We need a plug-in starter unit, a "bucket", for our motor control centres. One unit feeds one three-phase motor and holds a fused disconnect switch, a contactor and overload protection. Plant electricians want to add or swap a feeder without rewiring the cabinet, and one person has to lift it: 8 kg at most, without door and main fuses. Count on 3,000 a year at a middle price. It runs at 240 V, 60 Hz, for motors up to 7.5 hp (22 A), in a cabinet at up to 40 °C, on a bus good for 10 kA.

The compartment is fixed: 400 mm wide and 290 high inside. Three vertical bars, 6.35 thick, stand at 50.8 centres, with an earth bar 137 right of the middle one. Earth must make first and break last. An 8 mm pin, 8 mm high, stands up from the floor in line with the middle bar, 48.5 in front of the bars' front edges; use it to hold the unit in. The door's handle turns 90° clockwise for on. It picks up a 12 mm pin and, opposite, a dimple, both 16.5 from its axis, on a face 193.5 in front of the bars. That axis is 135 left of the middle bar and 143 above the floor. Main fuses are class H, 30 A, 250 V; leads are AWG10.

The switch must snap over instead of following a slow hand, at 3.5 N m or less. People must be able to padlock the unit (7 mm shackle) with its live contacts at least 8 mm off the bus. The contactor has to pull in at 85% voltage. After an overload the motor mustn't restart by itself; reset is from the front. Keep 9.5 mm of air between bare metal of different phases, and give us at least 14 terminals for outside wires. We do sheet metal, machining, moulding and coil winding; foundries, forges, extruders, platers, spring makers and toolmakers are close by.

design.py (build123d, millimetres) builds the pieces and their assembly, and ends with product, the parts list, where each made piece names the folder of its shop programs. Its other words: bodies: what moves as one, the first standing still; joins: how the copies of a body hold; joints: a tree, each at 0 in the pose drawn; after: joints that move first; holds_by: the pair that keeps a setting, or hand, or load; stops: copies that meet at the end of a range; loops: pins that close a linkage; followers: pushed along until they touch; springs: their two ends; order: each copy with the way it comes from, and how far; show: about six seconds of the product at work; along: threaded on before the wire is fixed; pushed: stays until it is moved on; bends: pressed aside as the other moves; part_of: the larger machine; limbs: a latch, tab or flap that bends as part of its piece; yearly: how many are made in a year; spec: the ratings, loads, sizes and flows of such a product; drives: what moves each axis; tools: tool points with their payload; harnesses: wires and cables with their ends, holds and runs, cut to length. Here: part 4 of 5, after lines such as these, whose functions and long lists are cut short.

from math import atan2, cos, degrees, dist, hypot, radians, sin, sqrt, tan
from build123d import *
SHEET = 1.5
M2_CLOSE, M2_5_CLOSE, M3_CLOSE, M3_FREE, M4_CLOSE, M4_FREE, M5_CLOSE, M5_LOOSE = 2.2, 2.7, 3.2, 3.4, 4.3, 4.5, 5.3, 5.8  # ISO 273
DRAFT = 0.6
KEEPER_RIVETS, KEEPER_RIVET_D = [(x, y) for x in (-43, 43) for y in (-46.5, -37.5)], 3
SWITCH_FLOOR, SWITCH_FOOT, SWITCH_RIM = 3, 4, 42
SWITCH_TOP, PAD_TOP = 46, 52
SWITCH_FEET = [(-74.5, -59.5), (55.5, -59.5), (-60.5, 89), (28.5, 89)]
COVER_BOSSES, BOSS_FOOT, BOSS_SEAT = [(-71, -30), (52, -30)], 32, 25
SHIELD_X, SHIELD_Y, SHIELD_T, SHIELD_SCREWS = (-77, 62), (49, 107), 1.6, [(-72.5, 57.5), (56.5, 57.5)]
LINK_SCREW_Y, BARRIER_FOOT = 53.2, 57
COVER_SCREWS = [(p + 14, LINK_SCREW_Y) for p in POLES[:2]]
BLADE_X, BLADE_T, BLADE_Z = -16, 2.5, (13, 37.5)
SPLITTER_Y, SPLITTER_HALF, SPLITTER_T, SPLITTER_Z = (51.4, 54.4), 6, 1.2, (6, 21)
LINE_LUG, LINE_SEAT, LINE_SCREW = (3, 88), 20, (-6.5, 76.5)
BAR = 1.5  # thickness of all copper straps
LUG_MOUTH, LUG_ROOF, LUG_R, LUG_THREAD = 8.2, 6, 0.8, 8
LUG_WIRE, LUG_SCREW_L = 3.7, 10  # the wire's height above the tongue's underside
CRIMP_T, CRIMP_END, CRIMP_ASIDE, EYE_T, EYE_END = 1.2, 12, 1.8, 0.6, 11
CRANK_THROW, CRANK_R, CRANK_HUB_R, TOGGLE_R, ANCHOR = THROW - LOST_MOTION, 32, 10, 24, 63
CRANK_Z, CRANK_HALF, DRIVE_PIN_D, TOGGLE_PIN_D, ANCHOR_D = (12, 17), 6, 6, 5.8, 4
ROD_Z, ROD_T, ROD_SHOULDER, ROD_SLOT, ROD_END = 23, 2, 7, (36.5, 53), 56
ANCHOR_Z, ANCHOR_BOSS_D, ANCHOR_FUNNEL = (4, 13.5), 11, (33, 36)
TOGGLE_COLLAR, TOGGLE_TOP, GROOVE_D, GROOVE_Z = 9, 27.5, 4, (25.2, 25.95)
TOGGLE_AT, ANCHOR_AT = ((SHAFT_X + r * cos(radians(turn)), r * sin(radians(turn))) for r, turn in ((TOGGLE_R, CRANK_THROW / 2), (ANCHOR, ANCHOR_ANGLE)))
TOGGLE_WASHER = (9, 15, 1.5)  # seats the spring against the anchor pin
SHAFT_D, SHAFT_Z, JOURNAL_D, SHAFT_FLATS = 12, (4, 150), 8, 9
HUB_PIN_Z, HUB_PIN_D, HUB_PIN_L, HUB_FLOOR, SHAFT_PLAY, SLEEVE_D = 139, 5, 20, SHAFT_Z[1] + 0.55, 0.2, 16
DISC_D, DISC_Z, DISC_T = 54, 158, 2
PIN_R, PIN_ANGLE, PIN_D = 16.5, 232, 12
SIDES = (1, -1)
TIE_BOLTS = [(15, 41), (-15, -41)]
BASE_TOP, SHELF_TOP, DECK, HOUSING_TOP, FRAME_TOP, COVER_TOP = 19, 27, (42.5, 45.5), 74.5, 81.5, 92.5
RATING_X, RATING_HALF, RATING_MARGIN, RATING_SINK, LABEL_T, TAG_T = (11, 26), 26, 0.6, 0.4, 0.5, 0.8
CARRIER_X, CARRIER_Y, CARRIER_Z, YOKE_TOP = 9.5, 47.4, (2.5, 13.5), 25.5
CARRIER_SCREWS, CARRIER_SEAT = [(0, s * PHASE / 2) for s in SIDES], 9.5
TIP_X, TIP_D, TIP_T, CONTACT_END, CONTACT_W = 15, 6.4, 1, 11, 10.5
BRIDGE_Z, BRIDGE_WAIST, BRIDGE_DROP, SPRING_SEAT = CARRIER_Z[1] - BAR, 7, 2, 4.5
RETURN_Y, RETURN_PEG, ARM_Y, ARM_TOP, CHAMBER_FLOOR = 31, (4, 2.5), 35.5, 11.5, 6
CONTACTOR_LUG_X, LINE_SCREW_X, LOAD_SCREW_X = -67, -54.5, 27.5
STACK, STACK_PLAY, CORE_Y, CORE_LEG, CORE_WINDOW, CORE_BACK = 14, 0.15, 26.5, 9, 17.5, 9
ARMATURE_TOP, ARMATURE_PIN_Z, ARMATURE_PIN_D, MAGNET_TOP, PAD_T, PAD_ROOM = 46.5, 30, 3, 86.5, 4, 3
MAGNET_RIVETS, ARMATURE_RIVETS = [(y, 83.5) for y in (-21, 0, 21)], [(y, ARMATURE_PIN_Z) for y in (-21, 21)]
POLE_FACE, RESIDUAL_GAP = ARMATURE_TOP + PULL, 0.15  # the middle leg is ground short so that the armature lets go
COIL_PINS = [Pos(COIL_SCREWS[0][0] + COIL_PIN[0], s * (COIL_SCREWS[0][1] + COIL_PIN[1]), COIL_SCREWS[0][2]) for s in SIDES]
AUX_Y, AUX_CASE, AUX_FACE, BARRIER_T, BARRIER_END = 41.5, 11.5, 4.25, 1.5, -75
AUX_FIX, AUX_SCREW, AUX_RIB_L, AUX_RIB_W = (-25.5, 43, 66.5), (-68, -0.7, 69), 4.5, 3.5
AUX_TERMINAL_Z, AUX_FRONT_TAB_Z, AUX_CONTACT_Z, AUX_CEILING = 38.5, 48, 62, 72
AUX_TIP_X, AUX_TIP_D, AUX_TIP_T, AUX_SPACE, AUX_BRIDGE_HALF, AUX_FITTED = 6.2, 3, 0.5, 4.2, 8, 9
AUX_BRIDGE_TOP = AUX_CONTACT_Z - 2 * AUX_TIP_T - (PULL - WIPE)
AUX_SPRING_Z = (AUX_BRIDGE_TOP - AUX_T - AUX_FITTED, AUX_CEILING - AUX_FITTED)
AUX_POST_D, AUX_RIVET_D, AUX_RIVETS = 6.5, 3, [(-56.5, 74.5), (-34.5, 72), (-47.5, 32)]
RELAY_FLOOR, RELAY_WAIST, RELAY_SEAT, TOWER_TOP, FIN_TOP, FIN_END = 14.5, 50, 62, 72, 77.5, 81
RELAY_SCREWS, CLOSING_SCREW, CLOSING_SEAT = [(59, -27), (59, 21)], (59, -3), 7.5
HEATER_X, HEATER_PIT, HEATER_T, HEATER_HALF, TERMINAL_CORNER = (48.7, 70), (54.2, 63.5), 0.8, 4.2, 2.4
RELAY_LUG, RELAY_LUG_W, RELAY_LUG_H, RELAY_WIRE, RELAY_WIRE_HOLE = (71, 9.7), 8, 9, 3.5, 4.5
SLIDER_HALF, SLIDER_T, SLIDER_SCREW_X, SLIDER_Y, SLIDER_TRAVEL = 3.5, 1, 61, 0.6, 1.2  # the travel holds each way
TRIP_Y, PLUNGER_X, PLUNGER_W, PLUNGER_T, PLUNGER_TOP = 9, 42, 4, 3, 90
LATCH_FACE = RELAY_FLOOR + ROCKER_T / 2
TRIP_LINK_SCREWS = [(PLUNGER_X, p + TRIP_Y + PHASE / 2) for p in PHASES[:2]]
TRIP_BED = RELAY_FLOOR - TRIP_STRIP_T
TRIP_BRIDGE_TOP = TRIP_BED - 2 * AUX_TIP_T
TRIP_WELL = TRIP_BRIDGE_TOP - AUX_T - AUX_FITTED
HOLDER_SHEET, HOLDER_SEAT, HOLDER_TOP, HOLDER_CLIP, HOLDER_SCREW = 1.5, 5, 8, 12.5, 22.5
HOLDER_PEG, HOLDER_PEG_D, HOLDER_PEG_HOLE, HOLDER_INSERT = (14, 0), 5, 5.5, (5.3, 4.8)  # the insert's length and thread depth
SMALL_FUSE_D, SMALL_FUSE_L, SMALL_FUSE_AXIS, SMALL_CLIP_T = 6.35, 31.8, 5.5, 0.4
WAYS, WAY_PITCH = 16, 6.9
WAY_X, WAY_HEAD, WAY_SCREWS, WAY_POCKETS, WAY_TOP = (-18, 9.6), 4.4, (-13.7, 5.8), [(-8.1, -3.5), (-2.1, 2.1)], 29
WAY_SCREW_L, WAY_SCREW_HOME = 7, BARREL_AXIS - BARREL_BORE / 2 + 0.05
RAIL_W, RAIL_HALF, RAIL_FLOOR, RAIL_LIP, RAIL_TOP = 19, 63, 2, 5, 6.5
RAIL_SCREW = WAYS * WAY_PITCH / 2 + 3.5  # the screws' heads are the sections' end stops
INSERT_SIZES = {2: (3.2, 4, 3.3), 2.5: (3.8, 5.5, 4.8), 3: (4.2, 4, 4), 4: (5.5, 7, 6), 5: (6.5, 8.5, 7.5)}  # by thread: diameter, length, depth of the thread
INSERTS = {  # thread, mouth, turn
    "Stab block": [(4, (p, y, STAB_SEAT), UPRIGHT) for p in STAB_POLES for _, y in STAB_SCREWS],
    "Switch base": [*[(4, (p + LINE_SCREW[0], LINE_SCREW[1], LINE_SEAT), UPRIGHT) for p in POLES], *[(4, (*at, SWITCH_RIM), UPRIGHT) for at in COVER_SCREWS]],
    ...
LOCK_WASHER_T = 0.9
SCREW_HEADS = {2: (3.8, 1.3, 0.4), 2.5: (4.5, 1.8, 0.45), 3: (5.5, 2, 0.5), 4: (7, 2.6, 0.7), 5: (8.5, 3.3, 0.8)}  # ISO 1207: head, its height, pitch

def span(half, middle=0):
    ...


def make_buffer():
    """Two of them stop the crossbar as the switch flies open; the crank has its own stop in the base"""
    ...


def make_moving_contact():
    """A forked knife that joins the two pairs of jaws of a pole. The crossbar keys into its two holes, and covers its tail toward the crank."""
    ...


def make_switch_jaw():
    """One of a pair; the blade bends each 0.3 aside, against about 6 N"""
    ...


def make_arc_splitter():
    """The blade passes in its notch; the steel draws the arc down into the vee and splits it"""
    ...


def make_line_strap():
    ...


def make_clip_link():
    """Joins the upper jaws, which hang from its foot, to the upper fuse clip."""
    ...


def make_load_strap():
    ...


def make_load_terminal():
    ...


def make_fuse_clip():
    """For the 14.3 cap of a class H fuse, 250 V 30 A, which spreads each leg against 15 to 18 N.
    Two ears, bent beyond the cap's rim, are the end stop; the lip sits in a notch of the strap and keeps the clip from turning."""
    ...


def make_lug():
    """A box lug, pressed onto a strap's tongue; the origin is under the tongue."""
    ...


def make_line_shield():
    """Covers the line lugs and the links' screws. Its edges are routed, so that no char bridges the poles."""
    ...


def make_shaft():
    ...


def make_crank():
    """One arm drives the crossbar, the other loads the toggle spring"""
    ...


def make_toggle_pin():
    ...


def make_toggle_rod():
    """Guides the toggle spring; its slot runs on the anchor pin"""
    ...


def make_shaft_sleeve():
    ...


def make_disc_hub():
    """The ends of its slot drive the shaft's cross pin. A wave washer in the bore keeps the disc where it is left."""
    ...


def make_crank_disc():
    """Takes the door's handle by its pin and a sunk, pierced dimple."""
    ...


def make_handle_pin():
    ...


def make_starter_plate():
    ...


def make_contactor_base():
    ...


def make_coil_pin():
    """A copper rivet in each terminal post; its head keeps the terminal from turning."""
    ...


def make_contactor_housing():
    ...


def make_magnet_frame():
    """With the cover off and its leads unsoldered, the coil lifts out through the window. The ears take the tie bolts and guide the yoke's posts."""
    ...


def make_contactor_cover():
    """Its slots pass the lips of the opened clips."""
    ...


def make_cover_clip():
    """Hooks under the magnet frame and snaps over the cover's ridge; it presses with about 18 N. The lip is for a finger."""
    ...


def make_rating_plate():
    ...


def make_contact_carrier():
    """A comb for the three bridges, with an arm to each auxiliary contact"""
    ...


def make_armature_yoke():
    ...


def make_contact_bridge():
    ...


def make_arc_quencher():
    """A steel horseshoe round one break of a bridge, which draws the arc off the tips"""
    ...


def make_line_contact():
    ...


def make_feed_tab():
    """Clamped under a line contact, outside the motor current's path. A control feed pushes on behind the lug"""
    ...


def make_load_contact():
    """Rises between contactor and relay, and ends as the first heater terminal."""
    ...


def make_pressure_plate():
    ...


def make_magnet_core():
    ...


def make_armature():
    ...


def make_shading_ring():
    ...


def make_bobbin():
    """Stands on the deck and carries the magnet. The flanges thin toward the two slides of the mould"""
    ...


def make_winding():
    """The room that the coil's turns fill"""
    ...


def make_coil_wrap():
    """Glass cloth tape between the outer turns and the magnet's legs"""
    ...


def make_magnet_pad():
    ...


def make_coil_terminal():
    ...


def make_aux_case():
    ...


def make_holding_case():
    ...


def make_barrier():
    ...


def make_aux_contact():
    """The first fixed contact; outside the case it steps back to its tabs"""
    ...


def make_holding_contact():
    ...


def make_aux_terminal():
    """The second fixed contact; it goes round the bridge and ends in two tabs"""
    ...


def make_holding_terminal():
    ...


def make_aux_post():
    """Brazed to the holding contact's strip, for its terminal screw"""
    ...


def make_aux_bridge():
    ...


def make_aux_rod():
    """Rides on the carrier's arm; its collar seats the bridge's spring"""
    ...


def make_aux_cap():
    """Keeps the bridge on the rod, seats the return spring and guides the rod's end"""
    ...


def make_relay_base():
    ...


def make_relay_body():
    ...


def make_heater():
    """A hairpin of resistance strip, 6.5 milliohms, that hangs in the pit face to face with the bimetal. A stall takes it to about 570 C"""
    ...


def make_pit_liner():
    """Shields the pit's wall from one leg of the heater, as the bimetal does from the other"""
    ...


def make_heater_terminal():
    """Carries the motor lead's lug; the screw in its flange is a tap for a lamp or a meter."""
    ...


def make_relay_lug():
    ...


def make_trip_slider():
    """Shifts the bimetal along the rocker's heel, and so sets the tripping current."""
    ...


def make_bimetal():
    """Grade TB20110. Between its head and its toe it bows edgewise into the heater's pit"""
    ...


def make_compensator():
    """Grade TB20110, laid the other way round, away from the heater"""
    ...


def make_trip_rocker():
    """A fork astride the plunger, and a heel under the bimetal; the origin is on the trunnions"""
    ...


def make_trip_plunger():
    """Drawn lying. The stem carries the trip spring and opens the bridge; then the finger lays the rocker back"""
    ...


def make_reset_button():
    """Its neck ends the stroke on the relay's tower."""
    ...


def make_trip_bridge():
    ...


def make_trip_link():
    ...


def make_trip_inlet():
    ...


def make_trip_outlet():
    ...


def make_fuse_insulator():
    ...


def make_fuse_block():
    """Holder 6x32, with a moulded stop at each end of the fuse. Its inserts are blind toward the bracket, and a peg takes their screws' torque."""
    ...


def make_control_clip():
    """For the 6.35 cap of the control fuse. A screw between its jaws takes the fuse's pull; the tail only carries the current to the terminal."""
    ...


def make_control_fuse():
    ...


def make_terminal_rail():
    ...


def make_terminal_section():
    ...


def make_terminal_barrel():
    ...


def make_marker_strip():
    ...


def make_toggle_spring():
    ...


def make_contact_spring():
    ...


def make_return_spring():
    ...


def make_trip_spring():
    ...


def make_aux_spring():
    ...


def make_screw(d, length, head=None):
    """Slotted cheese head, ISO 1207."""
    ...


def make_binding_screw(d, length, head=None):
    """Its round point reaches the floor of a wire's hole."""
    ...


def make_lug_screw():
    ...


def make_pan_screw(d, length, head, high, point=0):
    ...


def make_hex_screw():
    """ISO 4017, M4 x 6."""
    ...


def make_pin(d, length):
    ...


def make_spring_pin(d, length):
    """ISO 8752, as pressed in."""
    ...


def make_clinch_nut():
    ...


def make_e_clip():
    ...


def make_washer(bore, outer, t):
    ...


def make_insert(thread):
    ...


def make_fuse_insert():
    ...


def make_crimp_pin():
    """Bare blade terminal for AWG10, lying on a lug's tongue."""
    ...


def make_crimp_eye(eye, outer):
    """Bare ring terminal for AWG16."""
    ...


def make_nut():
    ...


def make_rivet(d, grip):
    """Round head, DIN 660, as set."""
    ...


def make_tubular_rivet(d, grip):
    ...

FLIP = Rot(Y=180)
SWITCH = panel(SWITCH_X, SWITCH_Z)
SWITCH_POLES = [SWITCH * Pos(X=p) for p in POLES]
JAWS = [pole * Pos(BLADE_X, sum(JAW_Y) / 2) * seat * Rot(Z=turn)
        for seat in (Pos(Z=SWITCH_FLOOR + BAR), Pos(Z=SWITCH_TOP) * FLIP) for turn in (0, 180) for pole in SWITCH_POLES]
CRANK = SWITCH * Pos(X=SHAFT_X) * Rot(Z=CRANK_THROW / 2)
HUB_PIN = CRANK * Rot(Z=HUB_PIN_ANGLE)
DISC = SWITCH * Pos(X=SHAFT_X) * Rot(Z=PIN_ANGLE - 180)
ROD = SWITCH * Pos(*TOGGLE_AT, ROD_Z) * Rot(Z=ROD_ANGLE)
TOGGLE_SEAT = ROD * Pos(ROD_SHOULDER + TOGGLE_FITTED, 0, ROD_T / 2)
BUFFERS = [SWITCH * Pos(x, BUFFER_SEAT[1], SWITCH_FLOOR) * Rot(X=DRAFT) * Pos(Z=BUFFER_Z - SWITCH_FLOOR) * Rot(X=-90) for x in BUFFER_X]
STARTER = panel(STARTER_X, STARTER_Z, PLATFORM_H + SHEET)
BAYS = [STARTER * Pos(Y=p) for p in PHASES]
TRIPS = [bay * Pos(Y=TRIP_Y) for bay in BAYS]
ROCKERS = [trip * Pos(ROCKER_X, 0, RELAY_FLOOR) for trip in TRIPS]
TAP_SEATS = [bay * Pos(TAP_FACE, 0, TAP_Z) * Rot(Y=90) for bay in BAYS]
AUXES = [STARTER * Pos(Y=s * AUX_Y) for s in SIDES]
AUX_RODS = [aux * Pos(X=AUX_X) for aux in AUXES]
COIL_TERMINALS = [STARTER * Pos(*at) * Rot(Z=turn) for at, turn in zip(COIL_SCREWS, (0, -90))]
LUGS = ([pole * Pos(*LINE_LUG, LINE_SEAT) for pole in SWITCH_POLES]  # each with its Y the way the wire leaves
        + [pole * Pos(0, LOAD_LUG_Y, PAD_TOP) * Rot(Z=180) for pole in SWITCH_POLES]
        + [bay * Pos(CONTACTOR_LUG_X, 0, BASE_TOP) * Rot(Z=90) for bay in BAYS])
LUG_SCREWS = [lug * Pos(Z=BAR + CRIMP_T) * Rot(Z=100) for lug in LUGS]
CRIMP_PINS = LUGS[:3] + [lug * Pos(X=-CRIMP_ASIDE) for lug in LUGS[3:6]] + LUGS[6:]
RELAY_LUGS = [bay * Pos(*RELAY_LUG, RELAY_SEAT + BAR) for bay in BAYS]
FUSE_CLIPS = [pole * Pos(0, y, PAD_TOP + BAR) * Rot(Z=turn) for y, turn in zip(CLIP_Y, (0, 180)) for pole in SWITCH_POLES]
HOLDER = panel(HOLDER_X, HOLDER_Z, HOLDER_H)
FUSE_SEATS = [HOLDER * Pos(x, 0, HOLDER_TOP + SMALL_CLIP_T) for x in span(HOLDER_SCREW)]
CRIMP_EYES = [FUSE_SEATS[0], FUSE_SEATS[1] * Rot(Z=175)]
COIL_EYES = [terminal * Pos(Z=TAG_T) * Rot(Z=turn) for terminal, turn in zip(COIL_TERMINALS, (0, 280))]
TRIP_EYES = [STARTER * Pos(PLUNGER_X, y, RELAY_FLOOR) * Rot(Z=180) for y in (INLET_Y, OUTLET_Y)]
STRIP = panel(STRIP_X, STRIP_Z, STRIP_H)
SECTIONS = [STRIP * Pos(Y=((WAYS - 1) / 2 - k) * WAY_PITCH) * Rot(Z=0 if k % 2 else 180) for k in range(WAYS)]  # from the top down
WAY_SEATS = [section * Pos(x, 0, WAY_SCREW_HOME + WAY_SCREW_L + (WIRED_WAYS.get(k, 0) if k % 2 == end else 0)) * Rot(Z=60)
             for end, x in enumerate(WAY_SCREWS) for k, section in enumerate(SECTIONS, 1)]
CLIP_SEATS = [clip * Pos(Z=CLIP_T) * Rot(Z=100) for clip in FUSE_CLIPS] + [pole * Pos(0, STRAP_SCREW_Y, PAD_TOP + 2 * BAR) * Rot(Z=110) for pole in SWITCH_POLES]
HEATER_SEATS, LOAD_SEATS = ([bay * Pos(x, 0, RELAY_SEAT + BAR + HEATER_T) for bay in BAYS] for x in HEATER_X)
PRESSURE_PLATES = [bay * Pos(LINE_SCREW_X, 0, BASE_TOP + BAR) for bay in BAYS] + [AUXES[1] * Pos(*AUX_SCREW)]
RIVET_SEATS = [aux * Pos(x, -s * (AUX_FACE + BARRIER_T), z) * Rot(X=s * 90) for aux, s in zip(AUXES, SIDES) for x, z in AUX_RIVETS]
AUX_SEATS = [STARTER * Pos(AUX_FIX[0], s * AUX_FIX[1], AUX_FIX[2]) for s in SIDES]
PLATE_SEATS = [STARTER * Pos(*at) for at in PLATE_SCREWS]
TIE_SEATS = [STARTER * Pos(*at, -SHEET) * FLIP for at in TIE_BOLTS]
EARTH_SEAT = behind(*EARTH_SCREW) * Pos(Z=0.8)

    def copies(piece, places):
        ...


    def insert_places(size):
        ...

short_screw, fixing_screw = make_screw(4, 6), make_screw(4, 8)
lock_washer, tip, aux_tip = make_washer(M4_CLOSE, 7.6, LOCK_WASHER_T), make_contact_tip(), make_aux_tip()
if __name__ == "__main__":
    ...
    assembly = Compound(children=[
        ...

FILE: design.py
        *copies(make_buffer(), BUFFERS),  # Buffer
        *copies(make_moving_contact(), [pole * Pos(X=BLADE_X) for pole in SWITCH_POLES]),  # Moving contact
        *copies(make_switch_jaw(), JAWS),  # Switch jaw
        *copies(make_arc_splitter(), [pole * Pos(BLADE_X, y) for y in SPLITTER_Y for pole in SWITCH_POLES]),  # Arc splitter
        *copies(make_line_strap(), SWITCH_POLES),  # Line strap
        *copies(make_clip_link(), SWITCH_POLES),  # Clip link
        *copies(make_load_strap(), SWITCH_POLES),  # Load strap
        *copies(make_load_terminal(), SWITCH_POLES),  # Load terminal
        *copies(make_fuse_clip(), FUSE_CLIPS),  # Fuse clip
        *copies(make_lug(), LUGS),  # Lug
        *copies(make_lug_screw(), LUG_SCREWS),  # Lug screw
        *copies(make_crimp_pin(), CRIMP_PINS),  # Crimp pin
        *copies(make_crimp_eye(M4_CLOSE, 7.5), CRIMP_EYES),  # Crimp eye
        *copies(lock_washer, CLIP_SEATS + HEATER_SEATS + AUX_SEATS + PLATE_SEATS + TIE_SEATS + [EARTH_SEAT]),  # Lock washer
        *[seat * Pos(Z=LOCK_WASHER_T) * fixing_screw for seat in CLIP_SEATS],  # Clip screw
        *[pole * Pos(*LINE_SCREW, LINE_SEAT + BAR) * short_screw for pole in SWITCH_POLES],  # Strap screw
        *copies(make_screw(3, 5), [pole * Pos(BLADE_X, LINK_SCREW_Y, SWITCH_TOP + BAR) for pole in SWITCH_POLES]),  # Link screw
        *[SWITCH * Pos(*at, SWITCH_TOP) * fixing_screw for at in COVER_SCREWS],  # Cover screw
        *copies(make_screw(4, 12), [SWITCH * Pos(*at, BOSS_SEAT) * FLIP for at in COVER_BOSSES]),  # Boss screw

        *[SWITCH * Pos(*at, SWITCH_FOOT) * fixing_screw for at in SWITCH_FEET],  # Foot screw
        SWITCH * make_line_shield(),  # Line shield-1
        *[SWITCH * Pos(*at, PAD_TOP) * Rot(Z=55) * short_screw for at in SHIELD_SCREWS],  # Shield screw
        CRANK * make_shaft(),  # Shaft-1
        CRANK * make_crank(),  # Crank-1
        CRANK * Pos(-CRANK_R, 0, CRANK_Z[1] - 12) * make_spring_pin(DRIVE_PIN_D, 12),  # Drive pin-1
        CRANK * Pos(X=TOGGLE_R) * make_toggle_pin(),  # Toggle pin-1
        ROD * make_toggle_rod(),  # Toggle rod-1
        CRANK * Pos(TOGGLE_R, 0, GROOVE_Z[0]) * Rot(Z=180) * make_e_clip(),  # Rod clip-1
        ROD * Pos(ROD_SHOULDER, 0, ROD_T / 2) * Rot(Y=90) * make_toggle_spring(),  # Toggle spring-1
        TOGGLE_SEAT * Rot(Y=90) * make_washer(*TOGGLE_WASHER),  # Toggle washer-1
        SWITCH * Pos(*ANCHOR_AT, ANCHOR_Z[0]) * make_pin(ANCHOR_D, 40),  # Anchor pin-1
        CRANK * make_shaft_sleeve(),  # Shaft sleeve-1
        DISC * make_disc_hub(),  # Disc hub-1
        HUB_PIN * Pos(-HUB_PIN_L / 2, 0, HUB_PIN_Z) * Rot(Y=90) * make_spring_pin(HUB_PIN_D, HUB_PIN_L),  # Hub pin-1
        CRANK * Pos(Z=SHAFT_Z[1]) * make_washer(M5_CLOSE, 10, 0.5),  # Hub washer-1
        DISC * make_crank_disc(),  # Crank disc-1
        DISC * Pos(-PIN_R, 0, DISC_Z + DISC_T) * make_handle_pin(),  # Handle pin-1

        STARTER * make_starter_plate(),  # Starter plate-1
        *copies(make_hex_screw(), [seat * Pos(Z=LOCK_WASHER_T) for seat in PLATE_SEATS]),  # Plate screw
        STARTER * make_contactor_base(),  # Contactor base-1
        *copies(make_arc_quencher(), [bay * Rot(Z=s * 90) * Rot(X=90) for s in SIDES for bay in BAYS]),  # Arc quencher
        STARTER * make_contactor_housing(),  # Contactor housing-1
        STARTER * make_magnet_frame(),  # Magnet frame-1
        STARTER * make_contactor_cover(),  # Contactor cover-1
        *copies(make_cover_clip(), [STARTER, STARTER * Rot(Z=180)]),  # Cover clip
        STARTER * Pos(Z=COVER_TOP - RATING_SINK) * make_rating_plate(),  # Rating plate-1
        *copies(make_screw(4, 85), [seat * Pos(Z=LOCK_WASHER_T) for seat in TIE_SEATS]),  # Tie bolt
        *copies(make_nut(), [STARTER * Pos(*at, FRAME_TOP - 3) * Rot(Z=30) for at in TIE_BOLTS]),  # Tie nut
        STARTER * make_contact_carrier(),  # Contact carrier-1
        STARTER * make_armature_yoke(),  # Armature yoke-1
        *copies(make_pan_screw(2.9, 13, 5.5, 2.4, 2.3), [STARTER * Pos(*at, CARRIER_SEAT) * FLIP for at in CARRIER_SCREWS]),  # Carrier screw
        *copies(make_contact_bridge(), [bay * Pos(Z=BRIDGE_Z) for bay in BAYS]),  # Contact bridge
        *copies(make_contact_spring(), [bay * Pos(Z=SPRING_SEAT) for bay in BAYS]),  # Contact spring
        *[bay * Pos(x, 0, z) * tip for z in (BRIDGE_Z + BAR, BASE_TOP - TIP_T) for x in span(TIP_X) for bay in BAYS],  # Contact tip
        *copies(make_feed_tab(), BAYS),  # Feed tab
        *copies(make_line_contact(), BAYS),  # Line contact
        *copies(make_load_contact(), BAYS),  # Load contact
        *copies(make_pressure_plate(), PRESSURE_PLATES),  # Pressure plate
        *[bay * Pos(LINE_SCREW_X, 0, BASE_TOP + BAR + TAG_T) * Rot(Z=65) * fixing_screw for bay in BAYS],  # Line screw
        *[bay * Pos(LOAD_SCREW_X, 0, BASE_TOP + BAR) * short_screw for bay in BAYS],  # Contact screw
        STARTER * make_armature(),  # Armature-1
        STARTER * Pos(-9, 0, ARMATURE_PIN_Z) * Rot(Y=90) * make_spring_pin(ARMATURE_PIN_D, 18),  # Armature pin-1
        *copies(make_return_spring(), [STARTER * Pos(0, s * RETURN_Y, YOKE_TOP) for s in SIDES]),  # Return spring
        STARTER * make_magnet_core(),  # Magnet core-1
        *copies(make_rivet(2, STACK), [STARTER * Pos(STACK / 2, *at) * Rot(Y=90) for at in MAGNET_RIVETS + ARMATURE_RIVETS]),  # Stack rivet
        *copies(make_shading_ring(), [STARTER * Rot(Z=turn) * Pos(Z=POLE_FACE + 0.5) for turn in (0, 180)]),  # Shading ring
        STARTER * Pos(Z=MAGNET_TOP) * make_magnet_pad(),  # Magnet pad-1
        STARTER * make_bobbin(),  # Bobbin-1
        STARTER * make_winding(),  # Winding-1
        STARTER * make_coil_wrap(),  # Coil wrap-1
        *copies(make_coil_pin(), [STARTER * place for place in COIL_PINS]),  # Coil pin
        *copies(make_coil_terminal(), COIL_TERMINALS),  # Coil terminal
        *copies(make_crimp_eye(M3_CLOSE, 5.5), COIL_EYES),  # Coil eye
        *copies(make_screw(3, 5, 7), [place * Pos(Z=TAG_T + EYE_T) * Rot(Z=35) for place in COIL_TERMINALS]),  # Coil screw

        AUXES[0] * Rot(X=90) * make_aux_case(),  # Aux case-1
        AUXES[1] * Rot(X=90) * make_holding_case(),  # Holding case-1
        *copies(make_barrier(), [aux * Pos(Y=-s * (AUX_FACE + BARRIER_T / 2)) * Rot(X=90) for aux, s in zip(AUXES, SIDES)]),  # Barrier
        *copies(make_tubular_rivet(AUX_RIVET_D, AUX_CASE + BARRIER_T), RIVET_SEATS),  # Aux rivet
        AUXES[0] * make_aux_contact(),  # Aux contact-1
        AUXES[0] * make_aux_terminal(),  # Aux terminal-1
        AUXES[1] * make_holding_contact(),  # Holding contact-1
        AUXES[1] * make_holding_terminal(),  # Holding terminal-1
        *copies(make_aux_rod(), AUX_RODS),  # Aux rod
        *copies(make_aux_cap(), AUX_RODS),  # Aux cap
        *copies(make_aux_bridge(), AUX_RODS),  # Aux bridge
        *[rod * Pos(x, 0, z) * aux_tip for z in (AUX_BRIDGE_TOP, AUX_CONTACT_Z - AUX_TIP_T) for x in span(AUX_TIP_X) for rod in AUX_RODS],  # Aux tip
        *copies(make_aux_spring(), [rod * Pos(Z=z) for z in AUX_SPRING_Z for rod in AUX_RODS]),  # Aux spring
        *copies(make_screw(4, 45), [seat * Pos(Z=LOCK_WASHER_T) * Rot(Z=60) for seat in AUX_SEATS]),  # Aux screw
        AUXES[1] * Pos(*AUX_SCREW[:2]) * make_aux_post(),  # Aux post-1
        PRESSURE_PLATES[3] * Pos(Z=TAG_T) * Rot(Z=65) * short_screw,  # Holding screw-1

        STARTER * make_relay_base(),  # Relay base-1
        STARTER * make_relay_body(),  # Relay body-1
        *copies(make_screw(4, 20), [STARTER * Pos(*at, -SHEET) * FLIP for at in RELAY_SCREWS]),  # Relay screw
        STARTER * Pos(*CLOSING_SCREW, CLOSING_SEAT) * FLIP * make_screw(4, 12),  # Closing screw-1
        *copies(make_pit_liner(), [bay * Pos(HEATER_PIT[1], 0, RELAY_SEAT) * Rot(Y=DRAFT - 90) for bay in BAYS]),  # Pit liner
        *copies(make_heater(), BAYS),  # Heater
        *copies(make_heater_terminal(), BAYS),  # Heater terminal
        *[seat * Pos(Z=LOCK_WASHER_T) * Rot(Z=115) * fixing_screw for seat in HEATER_SEATS],  # Heater screw
        *copies(make_washer(M5_CLOSE, 9, LOCK_WASHER_T), LOAD_SEATS),  # Load washer
        *copies(make_screw(5, 10), [seat * Pos(Z=LOCK_WASHER_T) * Rot(Z=25) for seat in LOAD_SEATS]),  # Load screw
        *copies(make_washer(M3_CLOSE, 7, 0.5), TAP_SEATS),  # Tap washer
        *copies(make_screw(3, 3), [seat * Pos(Z=0.5) for seat in TAP_SEATS]),  # Tap screw
        *copies(make_relay_lug(), RELAY_LUGS),  # Relay lug
        *copies(make_binding_screw(4, 7), [lug * Pos(Z=RELAY_LUG_H + 0.8) * Rot(Z=20) for lug in RELAY_LUGS]),  # Binding screw
        *copies(make_trip_slider(), TRIPS),  # Trip slider
        *copies(make_screw(2.5, 5), [trip * Pos(SLIDER_SCREW_X, SLIDER_Y, TOWER_TOP + SLIDER_T) * Rot(Z=120) for trip in TRIPS]),  # Slider screw
        *copies(make_compensator(), TRIPS),  # Compensator
        *copies(make_bimetal(), TRIPS),  # Bimetal
        *copies(make_trip_plunger(), [trip * Rot(X=90) for trip in TRIPS]),  # Trip plunger
        *copies(make_trip_bridge(), TRIPS),  # Trip bridge
        *[trip * Pos(PLUNGER_X, y, z) * aux_tip for z in (TRIP_BRIDGE_TOP, TRIP_BED - AUX_TIP_T) for y in span(AUX_TIP_X) for trip in TRIPS],  # Trip tip
        *copies(make_aux_spring(), [trip * Pos(PLUNGER_X, 0, TRIP_WELL) for trip in TRIPS]),  # Bridge spring
        *copies(make_trip_rocker(), ROCKERS),  # Trip rocker
        *copies(make_trip_spring(), [trip * Pos(PLUNGER_X, 0, LATCH_FACE) for trip in TRIPS]),  # Trip spring
        *copies(make_reset_button(), BAYS),  # Reset button
        *copies(make_trip_link(), TRIPS[:2]),  # Trip link
        *copies(make_screw(2.5, 5), [STARTER * Pos(*at, RELAY_FLOOR) for at in TRIP_LINK_SCREWS]),  # Trip link screw
        STARTER * make_trip_inlet(),  # Trip inlet-1
        STARTER * make_trip_outlet(),  # Trip outlet-1
        *copies(make_crimp_eye(M3_CLOSE, 5.5), TRIP_EYES),  # Trip eye
        *copies(make_screw(3, 5), [eye * Pos(Z=EYE_T) for eye in TRIP_EYES]),  # Trip screw

        HOLDER * make_fuse_insulator(),  # Fuse insulator-1
        HOLDER * make_fuse_block(),  # Fuse block-1
        *copies(make_fuse_insert(), [HOLDER * Pos(x, 0, HOLDER_TOP) for x in span(HOLDER_SCREW)]),  # Fuse insert
        HOLDER * Pos(Z=HOLDER_SEAT) * make_screw(3, 8),  # Holder screw-1
        HOLDER * Pos(Z=-SHEET) * FLIP * make_clinch_nut(),  # Holder nut-1
        *copies(make_control_clip(), [HOLDER * Rot(Z=s * 90) * Pos(0, HOLDER_CLIP, HOLDER_TOP) for s in SIDES]),  # Control clip
        *copies(make_screw(2, 3), [HOLDER * Pos(x, 0, HOLDER_TOP + SMALL_CLIP_T) for x in span(HOLDER_CLIP)]),  # Small clip screw
        *copies(make_washer(M4_CLOSE, 9, 0.8), [seat * Pos(Z=EYE_T) for seat in FUSE_SEATS]),  # Fuse washer
        *[seat * Pos(Z=EYE_T + 0.8) * Rot(Z=125) * short_screw for seat in FUSE_SEATS],  # Fuse screw
        HOLDER * Pos(Z=HOLDER_TOP + SMALL_FUSE_AXIS) * Rot(Y=90) * make_control_fuse(),  # Control fuse-1

        STRIP * make_terminal_rail(),  # Terminal rail-1
        *[STRIP * Pos(0, s * RAIL_SCREW, RAIL_FLOOR) * short_screw for s in SIDES],  # Rail screw
        *copies(make_terminal_section(), SECTIONS),  # Terminal section
        *copies(make_terminal_barrel(), SECTIONS),  # Terminal barrel
        *copies(make_binding_screw(3, WAY_SCREW_L, 4.2), WAY_SEATS),  # Terminal screw
        STRIP * Pos(Z=WAY_TOP) * make_marker_strip(),  # Marker strip-1

        *copies(make_insert(2), insert_places(2)),  # Clip insert
        *copies(make_insert(2.5), insert_places(2.5)),  # Slider insert
        *copies(make_insert(3), insert_places(3)),  # Small insert
        *copies(make_insert(4), insert_places(4)),  # Insert
        *copies(make_insert(5), insert_places(5)),  # Load insert
    ])


# Product

def made(name, material, finish, **more):
    return {name: {"folder": name.lower().replace(" ", "_"), "material": material, "finish": finish, **more}}


def slotted(names, d, length, finish="zinc steel", kind="slotted cheese head screw"):
    thread = {"male": True, "d": d, "pitch": SCREW_HEADS[d][2], "from": [0, 0, 0], "to": [0, 0, -length]}
    return {name: {"bought": f"{kind} M{d}x{length}", "material": "steel", "finish": finish, "threads": [thread]} for name in names}


def knurled(d):
    outer, length, depth = INSERT_SIZES[d]
    thread = {"male": False, "d": d, "pitch": SCREW_HEADS[d][2], "from": [0, 0, 0], "to": [0, 0, -depth]}
    return {"bought": f"knurled insert for moulding in, M{d}, {outer} x {length}", "material": "brass", "finish": "brass", "threads": [thread]}


def inserts_of(moulding):
    """The copies that are moulded into a piece."""
    hosts = {size: [name for name, group in INSERTS.items() for thread, *_ in group if thread == size] for size in INSERT_NAMES}
    return [f"{INSERT_NAMES[size]}-{k}" for size, names in hosts.items() for k, name in enumerate(names, 1) if name == moulding]


def each(name, first, last=None):
    """Copies first to last; with one number, the first so many."""
    return [f"{name}-{k}" for k in (range(first, last + 1) if last else range(1, first + 1))]


def at(frame, x=0, y=0, z=0):
    return [round(v, 3) for v in (frame * Pos(x, y, z)).position]


def way(frame, x=0, y=0, z=0):
    return [round(v, 4) for v in (frame * Pos(x, y, z)).position - frame.position]


def put(what, come_from=None, travel=40):
    step = {"put": [what] if isinstance(what, str) else what}
    return {**step, "from": come_from, "travel": travel} if come_from else step


def built(name, steps, come_from, travel):
    """A group that is built aside, then put in."""
    return [{"group": name, "steps": steps}, put("@" + name, come_from, travel)]


def jaws(k):
    """The jaws of a pole: the line pair, then the fuse pair."""
    return each("Switch jaw", len(JAWS))[k - 1::3]


def aux_tips(k):
    """The tips of an auxiliary contact: two on its bridge, then one on each fixed contact."""
    return each("Aux tip", 8)[k - 1::2]


def aux_rivets(k):
    return each("Aux rivet", k * len(AUX_RIVETS))[-len(AUX_RIVETS):]


def trip_tips(k):
    """The tips of a trip contact: two on its bridge, then the lower and the upper fixed one."""
    return each("Trip tip", 12)[k - 1::3]


def moulded(name):
    """The steps in which a piece is moulded round its inserts."""
    return [put(MOULDED_IN[name]), put(name, OUT)]


def sprung_stab(k):
    return built(f"stab {k}", [put(f"Stab-{k}"), put(f"Stab spring-{k}", DOWN)], BACK, 40)


def for_poles(steps):
    return [step for k in THREE for step in steps(k)]


TWO, THREE = (1, 2), (1, 2, 3)
OUT, BACK, UP, DOWN, TO_LEFT, TO_RIGHT = [0, -1, 0], [0, 1, 0], [0, 0, 1], [0, 0, -1], [-1, 0, 0], [1, 0, 0]
INSERT_NAMES = {2: "Clip insert", 2.5: "Slider insert", 3: "Small insert", 4: "Insert", 5: "Load insert"}
GREY, BLACK, YELLOW_ZINC, TIN, TARNISHED = "#9b9e8c paint", "#1b1a1b plastic", "#b39a52 zinc", "#b9b09a tin", "#6b615c silver"
DULL_ZINC, DULL_SILVER, PALE_YELLOW = "#aca594 zinc", "#b9b09a silver", "#cbcb7c plastic"
PATCHED = "slotted cheese head screw with locking patch"

PIECES = {
    **made("Bottom plate", "steel DC01", GREY), **made("Side plate", "steel DC01", GREY), **made("Back plate", "steel DC01", GREY),
    **made("Platform", "steel DC01", GREY), **made("Fuse bracket", "steel DC01", GREY), **made("Terminal bracket", "steel DC01", GREY),
    **made("Latch lever", "structural steel S355", DULL_ZINC), **made("Finger tab", "structural steel S355", DULL_ZINC), **made("Keeper", "steel DC01", GREY),
    **made("Latch pivot", "cold-heading steel C10C", "zinc steel", set=True), **made("Legend plate", "aluminium 1050-H14", "white paint"),
    **made("Stab block", "BMC", BLACK), **made("Stab", "copper CuCr1Zr", TIN), **made("Stab spring", "spring steel", "blackened steel", flexible=True),
    **made("Lead brace", "BMC", BLACK), **made("Earth bracket", "steel DC01", GREY),

    **made("Switch base", "bakelite", BLACK), **made("Switch cover", "bakelite", BLACK), **made("Crossbar", "BMC", "#3f7a48 plastic"),
    **made("Moving contact", "copper ETP", "copper"), **made("Switch jaw", "phosphor bronze", "silver", flexible=True),
    **made("Arc splitter", "steel DC01", "nickel"), **made("Buffer", "rubber", "black rubber"), **made("Drive cushion", "rubber PU", "black rubber"),
    **made("Line strap", "copper ETP", DULL_SILVER), **made("Clip link", "copper ETP", DULL_SILVER),
    **made("Load strap", "copper ETP", TARNISHED), **made("Load terminal", "copper ETP", TARNISHED),
    **made("Fuse clip", "phosphor bronze", TIN, flexible=True), **made("Lug", "brass C360", "brass"),
    **made("Line shield", "phenolic laminate", "#2a2523 plastic"),
    **made("Shaft", "free-cutting steel 11SMnPb30", "zinc steel"), **made("Crank", "structural steel S355", "zinc steel"),
    **made("Toggle pin", "cold-heading steel C10C", "zinc steel", set=True), **made("Toggle rod", "mild steel S235", "zinc steel"),
    **made("Toggle spring", "spring steel", "blackened steel"), **made("Shaft sleeve", "phenolic laminate", BLACK),
    **made("Disc hub", "mild steel S235", YELLOW_ZINC), **made("Crank disc", "steel DC01", YELLOW_ZINC),
    **made("Handle pin", "cold-heading steel C10C", "zinc steel", set=True),

    **made("Starter plate", "steel DC01", "#bfae82 zinc"),
    **made("Contactor base", "bakelite", BLACK), **made("Arc quencher", "steel DC01", "nickel"),
    **made("Contactor housing", "bakelite", BLACK), **made("Magnet frame", "bakelite", "#2e2b2a plastic"), **made("Contactor cover", "bakelite", "#26262a plastic"),
    **made("Cover clip", "spring steel", "nickel", flexible=True), **made("Rating plate", "aluminium 1050-H14", "aluminium"),
    **made("Contact carrier", "bakelite", BLACK), **made("Armature yoke", "bakelite", BLACK),
    **made("Contact bridge", "copper ETP", "copper"), **made("Contact tip", "silver contact AgSnO2", "silver"),
    **made("Line contact", "copper ETP", TIN), **made("Load contact", "copper ETP", TIN), **made("Pressure plate", "brass C260", TIN),
    **made("Contact spring", "stainless steel 304", "stainless steel"), **made("Return spring", "stainless steel 304", "stainless steel"),
    **made("Armature", "electrical steel M400-50A", "steel"), **made("Magnet core", "electrical steel M400-50A", "steel"),
    **made("Shading ring", "copper ETP", "copper"), **made("Magnet pad", "foam", "black rubber"),
    **made("Bobbin", "PBT-GF30 V0", BLACK), **made("Winding", "copper winding", "copper"),
    **made("Coil wrap", "insulation winding", "#c9a45a plastic"), **made("Coil terminal", "brass C260", TIN), **made("Feed tab", "brass C260", TIN),
    **made("Aux case", "bakelite", "#383634 plastic"), **made("Holding case", "bakelite", "#383634 plastic"),
    **made("Barrier", "PC V0", "#6b4226 clear plastic"),
    **made("Aux contact", "brass C260", "silver"), **made("Aux terminal", "brass C260", "silver"),
    **made("Holding contact", "brass C260", "silver"), **made("Holding terminal", "brass C260", "silver"),
    **made("Aux bridge", "brass C260", "silver"), **made("Aux tip", "silver contact AgNi", "silver"), **made("Aux post", "brass C360", "brass"),
    **made("Aux rod", "PBT-GF30 V0", PALE_YELLOW), **made("Aux cap", "PBT-GF30 V0", PALE_YELLOW),
    **made("Aux spring", "stainless steel 304", "stainless steel"),

    **made("Relay base", "bakelite", BLACK), **made("Relay body", "bakelite", BLACK),
    **made("Heater", "copper-nickel alloy CuNi44", "#a59a88 nickel"),
    **made("Heater terminal", "copper ETP", TIN), **made("Relay lug", "brass C360", "brass"), **made("Trip slider", "steel DC01", "brass"),
    **made("Compensator", "bimetal strip steel", "brass"), **made("Pit liner", "mica sheet", "#8a8270 plastic"),
    **made("Bimetal", "bimetal strip steel", "brass", flexible=True), **made("Trip plunger", "PBT-GF30 V0", "#dedcc0 plastic"),
    **made("Reset button", "melamine", "#e9e7cd plastic"), **made("Trip rocker", "PBT-GF30 V0", "#dedcc0 plastic"),
    **made("Trip bridge", "brass C260", "silver"), **made("Trip tip", "silver contact AgNi", "silver", folder="aux_tip"),
    **made("Bridge spring", "stainless steel 304", "stainless steel", folder="aux_spring"),
    **made("Trip spring", "stainless steel 304", "stainless steel"), **made("Trip link", "brass C260", "silver"),
    **made("Trip inlet", "brass C260", "silver"), **made("Trip outlet", "brass C260", "silver"),

    **made("Fuse insulator", "GPO-3 laminate", "#7a2c2a plastic"), **made("Fuse block", "bakelite", "#4a2a2a plastic"),
    **made("Control clip", "phosphor bronze", TIN, flexible=True), **made("Terminal rail", "aluminium 6063-T6", "aluminium"),
    **made("Terminal section", "PA6 V0", "#d6c66c plastic"), **made("Terminal barrel", "brass C360", TIN), **made("Marker strip", "PET", "white plastic"),

    "Carrier screw": {"bought": "TAPPING 2.9x13"},
    "Toothed washer": {"bought": "toothed lock washer 5.3 x 10, drawn flat", "material": "spring steel", "finish": "zinc steel"},
    "Block screw": {"bought": "ISO7045 M5x14"}, "Tie nut": {"bought": "ISO4032 M4", "finish": YELLOW_ZINC}, "Rod clip": {"bought": "DIN6799 4"},
    "Wave washer": {"bought": "DIN137 M8"}, "Pivot washer": {"bought": "ISO7089 M8"}, "Fuse washer": {"bought": "ISO7089 M4", "finish": "brass"},
    "Earth washer": {"bought": "ISO7089 M4"}, "Hub washer": {"bought": "DIN137 M5"}, "Holder nut": {"bought": "CLINCH M3"},
    "Stack rivet": {"bought": f"RIVET 2x{STACK}"}, "Keeper rivet": {"bought": f"RIVET {KEEPER_RIVET_D}x{2 * SHEET:g}"},
    "Anchor pin": {"bought": "hardened dowel pin 4 x 40, ISO 8734", "material": "bearing steel 100Cr6", "finish": "steel"},
    "Toggle washer": {"bought": "hardened shim washer 9 x 15 x 1.5", "material": "spring steel", "finish": "blackened steel"},
    **{name: {"bought": f"conical lock washer {size}, drawn flat", "material": "spring steel", "finish": "zinc steel"}
       for name, size in (("Lock washer", "4.3 x 7.6"), ("Load washer", "5.3 x 9"))},
    **{name: knurled(d) for d, name in INSERT_NAMES.items()},
    "Fuse insert": {"bought": f"knurled insert for moulding in, M4, 5.5 x {HOLDER_INSERT[0]}", "material": "brass", "finish": "brass",
                    "threads": [{"male": False, "d": 4, "pitch": 0.7, "from": [0, 0, 0], "to": [0, 0, -HOLDER_INSERT[1]]}]},
    **{name: {"bought": f"slotted spring pin {size}", "material": "spring steel", "finish": "blackened steel"}
       for name, size in (("Drive pin", "6x12"), ("Hub pin", "5x20"), ("Armature pin", "3x18"))},
    "Aux rivet": {"bought": "tubular rivet 3 x 15", "material": "brass", "finish": "brass", "set": True},
    "Coil pin": {"bought": "flat head copper rivet 2 x 4, knurled for moulding in", "material": "copper", "finish": "copper"},
    "Grommet": {"bought": "rubber grommet, bore 6.4, for a 9.5 hole", "material": "rubber", "finish": "black rubber"},
    **{name: {"bought": f"bare crimp {kind}", "material": "copper", "finish": "tin"} for name, kind in (
        ("Crimp pin", "blade terminal, AWG10"), ("Crimp eye", "ring terminal, AWG16, eye 4.3"),
        ("Trip eye", "ring terminal, AWG16, eye 3.2"), ("Coil eye", "ring terminal, AWG16, eye 3.2"))},
    "Control fuse": {"bought": "ceramic fuse 6x32, 250 V 2 A", "material": "ceramic", "finish": "#c9b79a plastic", "grams": 3},
    "Lug screw": {"bought": f"slotted set screw M{LUG_THREAD}x1, {LUG_SCREW_L} long", "material": "brass", "finish": "brass",
                  "threads": [{"male": True, "d": LUG_THREAD, "pitch": 1, "from": [0, 0, LUG_SCREW_L], "to": [0, 0, 0]}]},
    # Screws with a lock washer, or that clamp a wire
    **slotted(["Terminal screw"], 3, WAY_SCREW_L, kind="slotted terminal screw, small head, round point,"),
    **slotted(["Binding screw"], 4, 7, YELLOW_ZINC, "slotted terminal screw, round point,"),
    **slotted(["Tap screw"], 3, 3, YELLOW_ZINC), "Tap washer": {"bought": "ISO7089 M3", "finish": YELLOW_ZINC},
    "Plate screw": {"bought": "ISO4017 M4x6"}, **slotted(["Fuse screw"], 4, 6, YELLOW_ZINC), **slotted(["Heater screw"], 4, 8, YELLOW_ZINC),
    **slotted(["Earth screw"], 4, 8, "#4f8a58 zinc"), **slotted(["Aux screw"], 4, 45, YELLOW_ZINC), **slotted(["Tie bolt"], 4, 85, YELLOW_ZINC),
    **slotted(["Clip screw"], 4, 8), **slotted(["Sheet screw"], 5, 8), **slotted(["Load screw"], 5, 10, YELLOW_ZINC),
    # Screws with a locking patch, where the switch or the contactor shakes them
    **slotted(["Slider screw", "Trip link screw"], 2.5, 5, kind=PATCHED),
    **slotted(["Link screw", "Trip screw"], 3, 5, kind=PATCHED), **slotted(["Holder screw"], 3, 8, kind=PATCHED),
    **slotted(["Stab screw", "Brace screw", "Strap screw", "Shield screw", "Rail screw"], 4, 6, kind=PATCHED),
    **slotted(["Contact screw", "Holding screw"], 4, 6, YELLOW_ZINC, PATCHED), **slotted(["Foot screw", "Line screw"], 4, 8, YELLOW_ZINC, PATCHED),
    **slotted(["Coil screw"], 3, 5, YELLOW_ZINC, "slotted terminal screw, large head, with locking patch,"), **slotted(["Small clip screw"], 2, 3, kind=PATCHED),
    **slotted(["Cover screw"], 4, 8, kind=PATCHED), **slotted(["Boss screw", "Closing screw"], 4, 12, kind=PATCHED), **slotted(["Relay screw"], 4, 20, kind=PATCHED),
}

MOULDED_IN = {**{f"{name}-1": inserts_of(name) for name in INSERTS}, "Crossbar-1": each("Moving contact", 3)}
MOULDED_IN["Fuse block-1"] += each("Fuse insert", 2)
MOULDED_IN["Contactor housing-1"] += each("Coil pin", 2)
AUX_PIECES = {1: ("Aux case-1", "Aux contact-1", "Aux terminal-1"), 2: ("Holding case-1", "Holding contact-1", "Holding terminal-1")}
STRIP_TIPS = {"Trip outlet-1": [trip_tips(1)[2]], **{f"Trip link-{k}": [trip_tips(k)[3], trip_tips(k + 1)[2]] for k in TWO}, "Trip inlet-1": [trip_tips(3)[3]]}

BODIES = {
    "frame": ["Back plate-1"],
    "lever": ["Latch lever-1", "Finger tab-1"],
    "operator": ["Shaft-1", "Crank-1", "Drive pin-1", "Toggle pin-1", "Rod clip-1", "Shaft sleeve-1", "Hub pin-1", "Hub washer-1"],
    "disc": ["Disc hub-1", "Crank disc-1", "Handle pin-1"],
    "toggle rod": ["Toggle rod-1"],
    "toggle washer": ["Toggle washer-1"],
    "crossbar": ["Crossbar-1", "Drive cushion-1", *each("Moving contact", 3)],
    "carrier": ["Contact carrier-1", "Armature yoke-1", "Armature-1", "Armature pin-1", *each("Carrier screw", 2), *each("Stack rivet", 4, 5)],
    **{f"aux rod {k}": [f"Aux rod-{k}", f"Aux cap-{k}"] for k in TWO},
    **{f"aux bridge {k}": [f"Aux bridge-{k}", *aux_tips(k)[:2]] for k in TWO},
    **{f"bridge {k}": [f"Contact bridge-{k}", f"Contact tip-{k}", f"Contact tip-{k + 3}"] for k in THREE},
    **{f"plunger {k}": [f"Trip plunger-{k}", f"Reset button-{k}"] for k in THREE},
    **{f"rocker {k}": [f"Trip rocker-{k}"] for k in THREE},
    **{f"trip bridge {k}": [f"Trip bridge-{k}", *trip_tips(k)[:2]] for k in THREE},
}

JOINS = [
    # Spot welds
    ["Side plate-1", "Bottom plate-1", "weld"], ["Back plate-1", "Bottom plate-1", "weld"], ["Back plate-1", "Side plate-1", "weld"],

    ["Finger tab-1", "Latch lever-1", "weld"], ["Fuse bracket-1", "Platform-1", "weld"], ["Earth bracket-1", "Back plate-1", "weld"],
    ["Disc hub-1", "Crank disc-1", "weld"],  # fused round the spigot
    ["Latch pivot-1", "Bottom plate-1", "stake"], ["Handle pin-1", "Crank disc-1", "stake"], ["Toggle pin-1", "Crank-1", "stake"],
    *[[moulding, copy, "overmould"] for moulding, group in MOULDED_IN.items() for copy in group],
    ["Legend plate-1", "Bottom plate-1", "glue"], ["Rating plate-1", "Contactor cover-1", "glue"], ["Magnet pad-1", "Magnet core-1", "glue"],
    ["Winding-1", "Bobbin-1", "glue"], ["Coil wrap-1", "Winding-1", "glue"],  # bonded by the coil's varnish
    *[["Marker strip-1", section, "glue"] for section in each("Terminal section", WAYS)],
    *[[copy, "Crank-1", "press"] for copy in ("Shaft-1", "Drive pin-1")],
    *[[plate, "Switch base-1", "glue"] for plate in each("Arc splitter", 6)], *[[plate, "Contactor base-1", "glue"] for plate in each("Arc quencher", 6)],
    *[[pad, "Switch base-1", "glue"] for pad in each("Buffer", 2)], *[[liner, "Relay body-1", "glue"] for liner in each("Pit liner", 3)],
    ["Drive cushion-1", "Crossbar-1", "glue"], ["Hub pin-1", "Shaft-1", "press"], ["Armature pin-1", "Armature-1", "press"],
    ["Holder nut-1", "Fuse bracket-1", "press"],  # clinched
    # Each "solder" below is a silver braze, for which a current heats the joint alone
    *[join for k in TWO for join in (
        [f"Shading ring-{k}", "Magnet core-1", "press"],  # and the lips of its slot staked over it
        [f"Aux cap-{k}", f"Aux rod-{k}", "weld"],  # ultrasonic
        *[[tip, strip, "solder"] for tip, strip in zip(aux_tips(k), [*2 * [f"Aux bridge-{k}"], *AUX_PIECES[k][1:]])],
        [f"Cover clip-{k}", "Contactor cover-1", "snap"])],
    *[[tip, strip, "solder"] for strip, tips in STRIP_TIPS.items() for tip in tips],
    ["Aux post-1", "Holding contact-1", "solder"], *[[rivet, f"Barrier-{k}", "stake"] for k in TWO for rivet in aux_rivets(k)],
    *for_poles(lambda k: (
        [f"Reset button-{k}", f"Trip plunger-{k}", "glue"], *[[tip, f"Trip bridge-{k}", "solder"] for tip in trip_tips(k)[:2]],
        [f"Lug-{k}", f"Line strap-{k}", "press"], [f"Lug-{k + 3}", f"Load terminal-{k}", "press"], [f"Lug-{k + 6}", f"Line contact-{k}", "press"],
        *[[jaw, f"{strap}-{k}", "weld"] for jaw, strap in zip(jaws(k), 2 * ["Line strap"] + 2 * ["Clip link"])],  # ultrasonic, which keeps their temper
        [f"Contact tip-{k}", f"Contact bridge-{k}", "solder"], [f"Contact tip-{k + 3}", f"Contact bridge-{k}", "solder"],
        [f"Contact tip-{k + 6}", f"Line contact-{k}", "solder"], [f"Contact tip-{k + 9}", f"Load contact-{k}", "solder"],
        [f"Relay lug-{k}", f"Heater terminal-{k}", "solder"],
        [f"Bimetal-{k}", f"Compensator-{k}", "weld"], [f"Compensator-{k}", f"Trip slider-{k}", "weld"])),  # spot welds
]

CHASSIS_ORDER = [
    put("Bottom plate-1"), put("Side plate-1", UP), put("Back plate-1", UP, 270), put("Earth bracket-1", BACK),  # welded, then painted
    *built("latch", [put("Latch lever-1"), put("Finger tab-1", UP), put("Latch pivot-1", DOWN), put("Wave washer-1", UP), put("Pivot washer-1", UP)], DOWN, 50),
    put("Keeper-1", DOWN), put(each("Keeper rivet", len(KEEPER_RIVETS)), UP), put("Legend plate-1", UP),
    *built("platform", [put("Fuse bracket-1"), put("Holder nut-1", BACK), put("Platform-1", OUT, 100)], OUT, 200), put("Terminal bracket-1", TO_RIGHT),
    put(each("Toothed washer", 6), BACK), put(each("Sheet screw", 6), BACK), put(each("Grommet", 3), OUT, 10),
    *built("stabs", [*moulded("Stab block-1"), *for_poles(sprung_stab), put(each("Stab screw", 6), BACK)], BACK, 40), put(each("Block screw", 4), BACK, 60),
    *sprung_stab(4), put([*each("Stab screw", 7, 8), "Earth washer-1"], BACK), put("Lock washer-20", BACK),
    put("Earth screw-1", BACK), put(each("Lead brace", 2), BACK), put(each("Brace screw", 4), BACK),
]

SWITCH_ORDER = [
    *moulded("Switch base-1"), put(each("Arc splitter", 6) + each("Buffer", 2), OUT, 50),
    *for_poles(lambda k: built(f"line strap {k}", [put(f"Line strap-{k}"), *[put(jaw, OUT) for jaw in jaws(k)[:2]],
                                                   put(f"Lug-{k}", UP), put(f"Crimp pin-{k}", UP), put(f"Lug screw-{k}", OUT)], OUT, 60)),
    put(each("Strap screw", 3), OUT, 50),
    *built("crossbar", [*moulded("Crossbar-1"), put("Drive cushion-1", OUT)], OUT, 60),
    *built("toggle", [put("Crank-1"), put("Toggle pin-1", OUT), put("Drive pin-1", BACK), put("Shaft-1", OUT), put("Toggle rod-1", OUT, 150),
                      put("Rod clip-1", way(CRANK, 1), 20), *[put(copy, way(ROD, 1), 60) for copy in ("Toggle spring-1", "Toggle washer-1")]], OUT, 60),
    put("Anchor pin-1", OUT, 150),
    *built("switch cover", moulded("Switch cover-1"), OUT, 150), put(each("Cover screw", 2), OUT, 120), put(each("Boss screw", 2), BACK, 50),
    *for_poles(lambda k: built(f"clip link {k}", [put(f"Clip link-{k}"), *[put(jaw, BACK) for jaw in jaws(k)[2:]]], OUT, 130)),
    *for_poles(lambda k: built(f"load terminal {k}",
                               [put(f"Load terminal-{k}"), put(f"Lug-{k + 3}", DOWN), put(f"Crimp pin-{k + 3}", DOWN), put(f"Lug screw-{k + 3}", OUT)], OUT, 120)),
    put(each("Link screw", 3) + each("Load strap", 3), OUT, 120), put(each("Fuse clip", 6), OUT, 120),
    put(each("Lock washer", 9), OUT, 120), put(each("Clip screw", 9), OUT, 120), put("Shaft sleeve-1", OUT, 100), put("Hub washer-1", OUT),
    *built("disc", [put("Crank disc-1"), put("Disc hub-1", BACK), put("Handle pin-1", OUT)], OUT, 40), put("Hub pin-1", way(HUB_PIN, 1), 25),
]

TRIP_CONTACT_ORDER = [
    *moulded("Relay base-1"), put(each("Bridge spring", 3), OUT),
    *for_poles(lambda k: built(f"trip bridge {k}", [put(f"Trip bridge-{k}"), put(trip_tips(k)[:2], OUT)], OUT, 20)),
    *[step for k, (strip, tips) in enumerate(STRIP_TIPS.items(), 1) for step in built(f"trip strip {k}", [put(strip), put(tips, BACK)], OUT, 20)],
    put(each("Trip eye", 2), OUT), put(each("Trip screw", 2) + each("Trip link screw", 2), OUT),
]

RELAY_ORDER = [
    *TRIP_CONTACT_ORDER, put(each("Trip rocker", 3), OUT),
    *built("relay body", [*moulded("Relay body-1"), put(each("Pit liner", 3), OUT, 60), put(each("Trip plunger", 3), BACK, 90),
                          put(each("Reset button", 3), OUT), put(each("Trip spring", 3), BACK)], OUT, 30),
    put("Closing screw-1", BACK),
    *for_poles(lambda k: built(f"bimetal {k}", [put(f"Trip slider-{k}"), put(f"Compensator-{k}", BACK), put(f"Bimetal-{k}", TO_RIGHT)], OUT, 70)),
    put(each("Slider screw", 3), OUT),
]

CARRIER_ORDER = [
    put("Contact carrier-1"), put(each("Contact spring", 3), OUT),
    *for_poles(lambda k: built(f"bridge {k}", [put(f"Contact bridge-{k}"), put([f"Contact tip-{k}", f"Contact tip-{k + 3}"], OUT)], OUT, 60)),
    put("Armature yoke-1", OUT, 60), put(each("Carrier screw", 2), BACK),
    *built("armature", [put("Armature-1"), put(each("Stack rivet", 4, 5), TO_RIGHT)], OUT, 80), put("Armature pin-1", TO_RIGHT),
]


def aux_order(k, inner, outer):
    (case, contact, terminal), tips, post = AUX_PIECES[k], aux_tips(k), [put("Aux post-1", OUT)] * (k == 2)
    return [
        put(case),
        *built(f"aux contact {k}", [put(contact), put(tips[2], BACK), *post], inner, 20),
        *built(f"aux terminal {k}", [put(terminal), put(tips[3], TO_LEFT)], inner, 20),
        *built(f"aux rod {k}", [put(f"Aux rod-{k}"), put(f"Aux spring-{k}", OUT), *built(f"aux bridge {k}", [put(f"Aux bridge-{k}"), put(tips[:2], OUT)], OUT, 20),
                                put(f"Aux cap-{k}", OUT), put(f"Aux spring-{k + 2}", OUT)], inner, 20),
        put(f"Barrier-{k}", inner), put(aux_rivets(k), outer),
    ]
